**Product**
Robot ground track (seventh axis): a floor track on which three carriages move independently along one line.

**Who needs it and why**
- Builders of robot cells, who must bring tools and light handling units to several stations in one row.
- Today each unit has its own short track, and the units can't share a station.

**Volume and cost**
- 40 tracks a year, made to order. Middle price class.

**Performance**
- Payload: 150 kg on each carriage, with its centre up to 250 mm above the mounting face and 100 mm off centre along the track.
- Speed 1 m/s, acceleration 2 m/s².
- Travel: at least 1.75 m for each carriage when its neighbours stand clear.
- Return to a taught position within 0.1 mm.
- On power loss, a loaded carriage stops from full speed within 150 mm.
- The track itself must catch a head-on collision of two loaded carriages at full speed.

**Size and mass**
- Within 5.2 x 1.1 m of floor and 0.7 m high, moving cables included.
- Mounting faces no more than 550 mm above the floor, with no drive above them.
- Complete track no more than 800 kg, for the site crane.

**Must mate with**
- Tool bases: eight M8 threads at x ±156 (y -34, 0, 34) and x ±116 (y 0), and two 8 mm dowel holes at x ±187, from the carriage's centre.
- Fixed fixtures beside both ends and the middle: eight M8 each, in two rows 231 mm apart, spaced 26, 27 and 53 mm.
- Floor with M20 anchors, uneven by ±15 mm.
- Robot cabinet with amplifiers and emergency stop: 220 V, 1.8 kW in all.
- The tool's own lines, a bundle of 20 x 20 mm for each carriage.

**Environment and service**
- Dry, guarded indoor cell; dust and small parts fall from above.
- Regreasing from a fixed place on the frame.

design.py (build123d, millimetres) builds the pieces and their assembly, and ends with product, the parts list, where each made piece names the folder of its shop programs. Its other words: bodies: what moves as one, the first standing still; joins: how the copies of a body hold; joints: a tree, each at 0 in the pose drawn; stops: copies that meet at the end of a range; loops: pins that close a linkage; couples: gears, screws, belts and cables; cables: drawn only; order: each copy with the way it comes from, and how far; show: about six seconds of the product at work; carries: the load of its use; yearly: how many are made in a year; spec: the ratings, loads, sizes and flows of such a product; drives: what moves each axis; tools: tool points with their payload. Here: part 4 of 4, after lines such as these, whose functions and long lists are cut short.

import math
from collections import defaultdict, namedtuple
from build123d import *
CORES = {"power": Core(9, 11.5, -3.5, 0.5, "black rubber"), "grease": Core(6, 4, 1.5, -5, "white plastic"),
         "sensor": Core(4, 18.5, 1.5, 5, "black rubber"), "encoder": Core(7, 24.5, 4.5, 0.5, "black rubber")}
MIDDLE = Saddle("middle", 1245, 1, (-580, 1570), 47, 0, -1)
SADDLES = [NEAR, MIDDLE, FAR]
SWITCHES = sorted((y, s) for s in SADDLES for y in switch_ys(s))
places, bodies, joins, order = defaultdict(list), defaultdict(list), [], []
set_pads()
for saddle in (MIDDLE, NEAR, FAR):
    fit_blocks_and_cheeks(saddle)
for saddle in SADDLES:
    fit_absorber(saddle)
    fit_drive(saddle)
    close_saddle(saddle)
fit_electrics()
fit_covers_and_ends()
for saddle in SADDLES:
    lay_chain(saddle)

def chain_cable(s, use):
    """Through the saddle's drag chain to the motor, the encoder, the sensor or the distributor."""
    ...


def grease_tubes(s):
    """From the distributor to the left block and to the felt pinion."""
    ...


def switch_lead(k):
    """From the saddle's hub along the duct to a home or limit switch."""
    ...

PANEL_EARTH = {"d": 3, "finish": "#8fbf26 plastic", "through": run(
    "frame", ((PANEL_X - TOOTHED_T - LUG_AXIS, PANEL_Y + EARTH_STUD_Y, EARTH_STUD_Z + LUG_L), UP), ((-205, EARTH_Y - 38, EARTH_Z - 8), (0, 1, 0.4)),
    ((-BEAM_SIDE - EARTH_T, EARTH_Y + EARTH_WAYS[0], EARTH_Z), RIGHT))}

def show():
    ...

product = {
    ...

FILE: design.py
    # The robot's cabinet holds the amplifiers, each behind a 10 A breaker, the 24 V supply with its 1 A fuses, and the two-channel
    # emergency stop. The stop brakes the axes, cuts their torque and drops the holding brakes. Each saddle has:
    #   motor, from its amplifier, 220 V, 4.2 A rated, 12.6 A peak: power socket, 9 mm cable (4 x 1 + 2 x 0.5 mm2), power plug
    #   brake, from the amplifier's brake output, 24 V, 0.35 A: the pair in the same cable
    #   encoder, from the amplifier, 5 V, 0.2 A: encoder socket, screened 7 mm cable, encoder plug
    #   home switch and two limit switches, to the amplifier's inputs, 24 V, 15 mA each: sensor hub, 4 mm leads in the duct
    #   earth: the motor cable's earth core, which also earths its socket's shell and the panel; from the panel's stud a 3 mm wire to the frame's earth bar
    # Each end saddle measures its gap to the middle one, 24 V, 50 mA: the hub's fourth socket, 4 mm lead in the chain. The controller holds
    # the closing speed to what that gap can stop (560 mm head-on at full speed), and the switching output stops both saddles' amplifiers.
    # The lines of what rides on a saddle come with it: they are laid unbroken in the chain's free half and tied to its combs.
    "cables": [*[chain_cable(s, use) for s in SADDLES for use in CORES if (s, use) != (MIDDLE, "sensor")],
               *[tube for s in SADDLES for tube in grease_tubes(s)], *[switch_lead(k) for k in range(len(SWITCHES))], PANEL_EARTH],
    "order": order,
    "show": show(),
    "spec": {"grams": 550000, "size": [985, 4390, 630], "volts": 220, "watts": 1800},
}
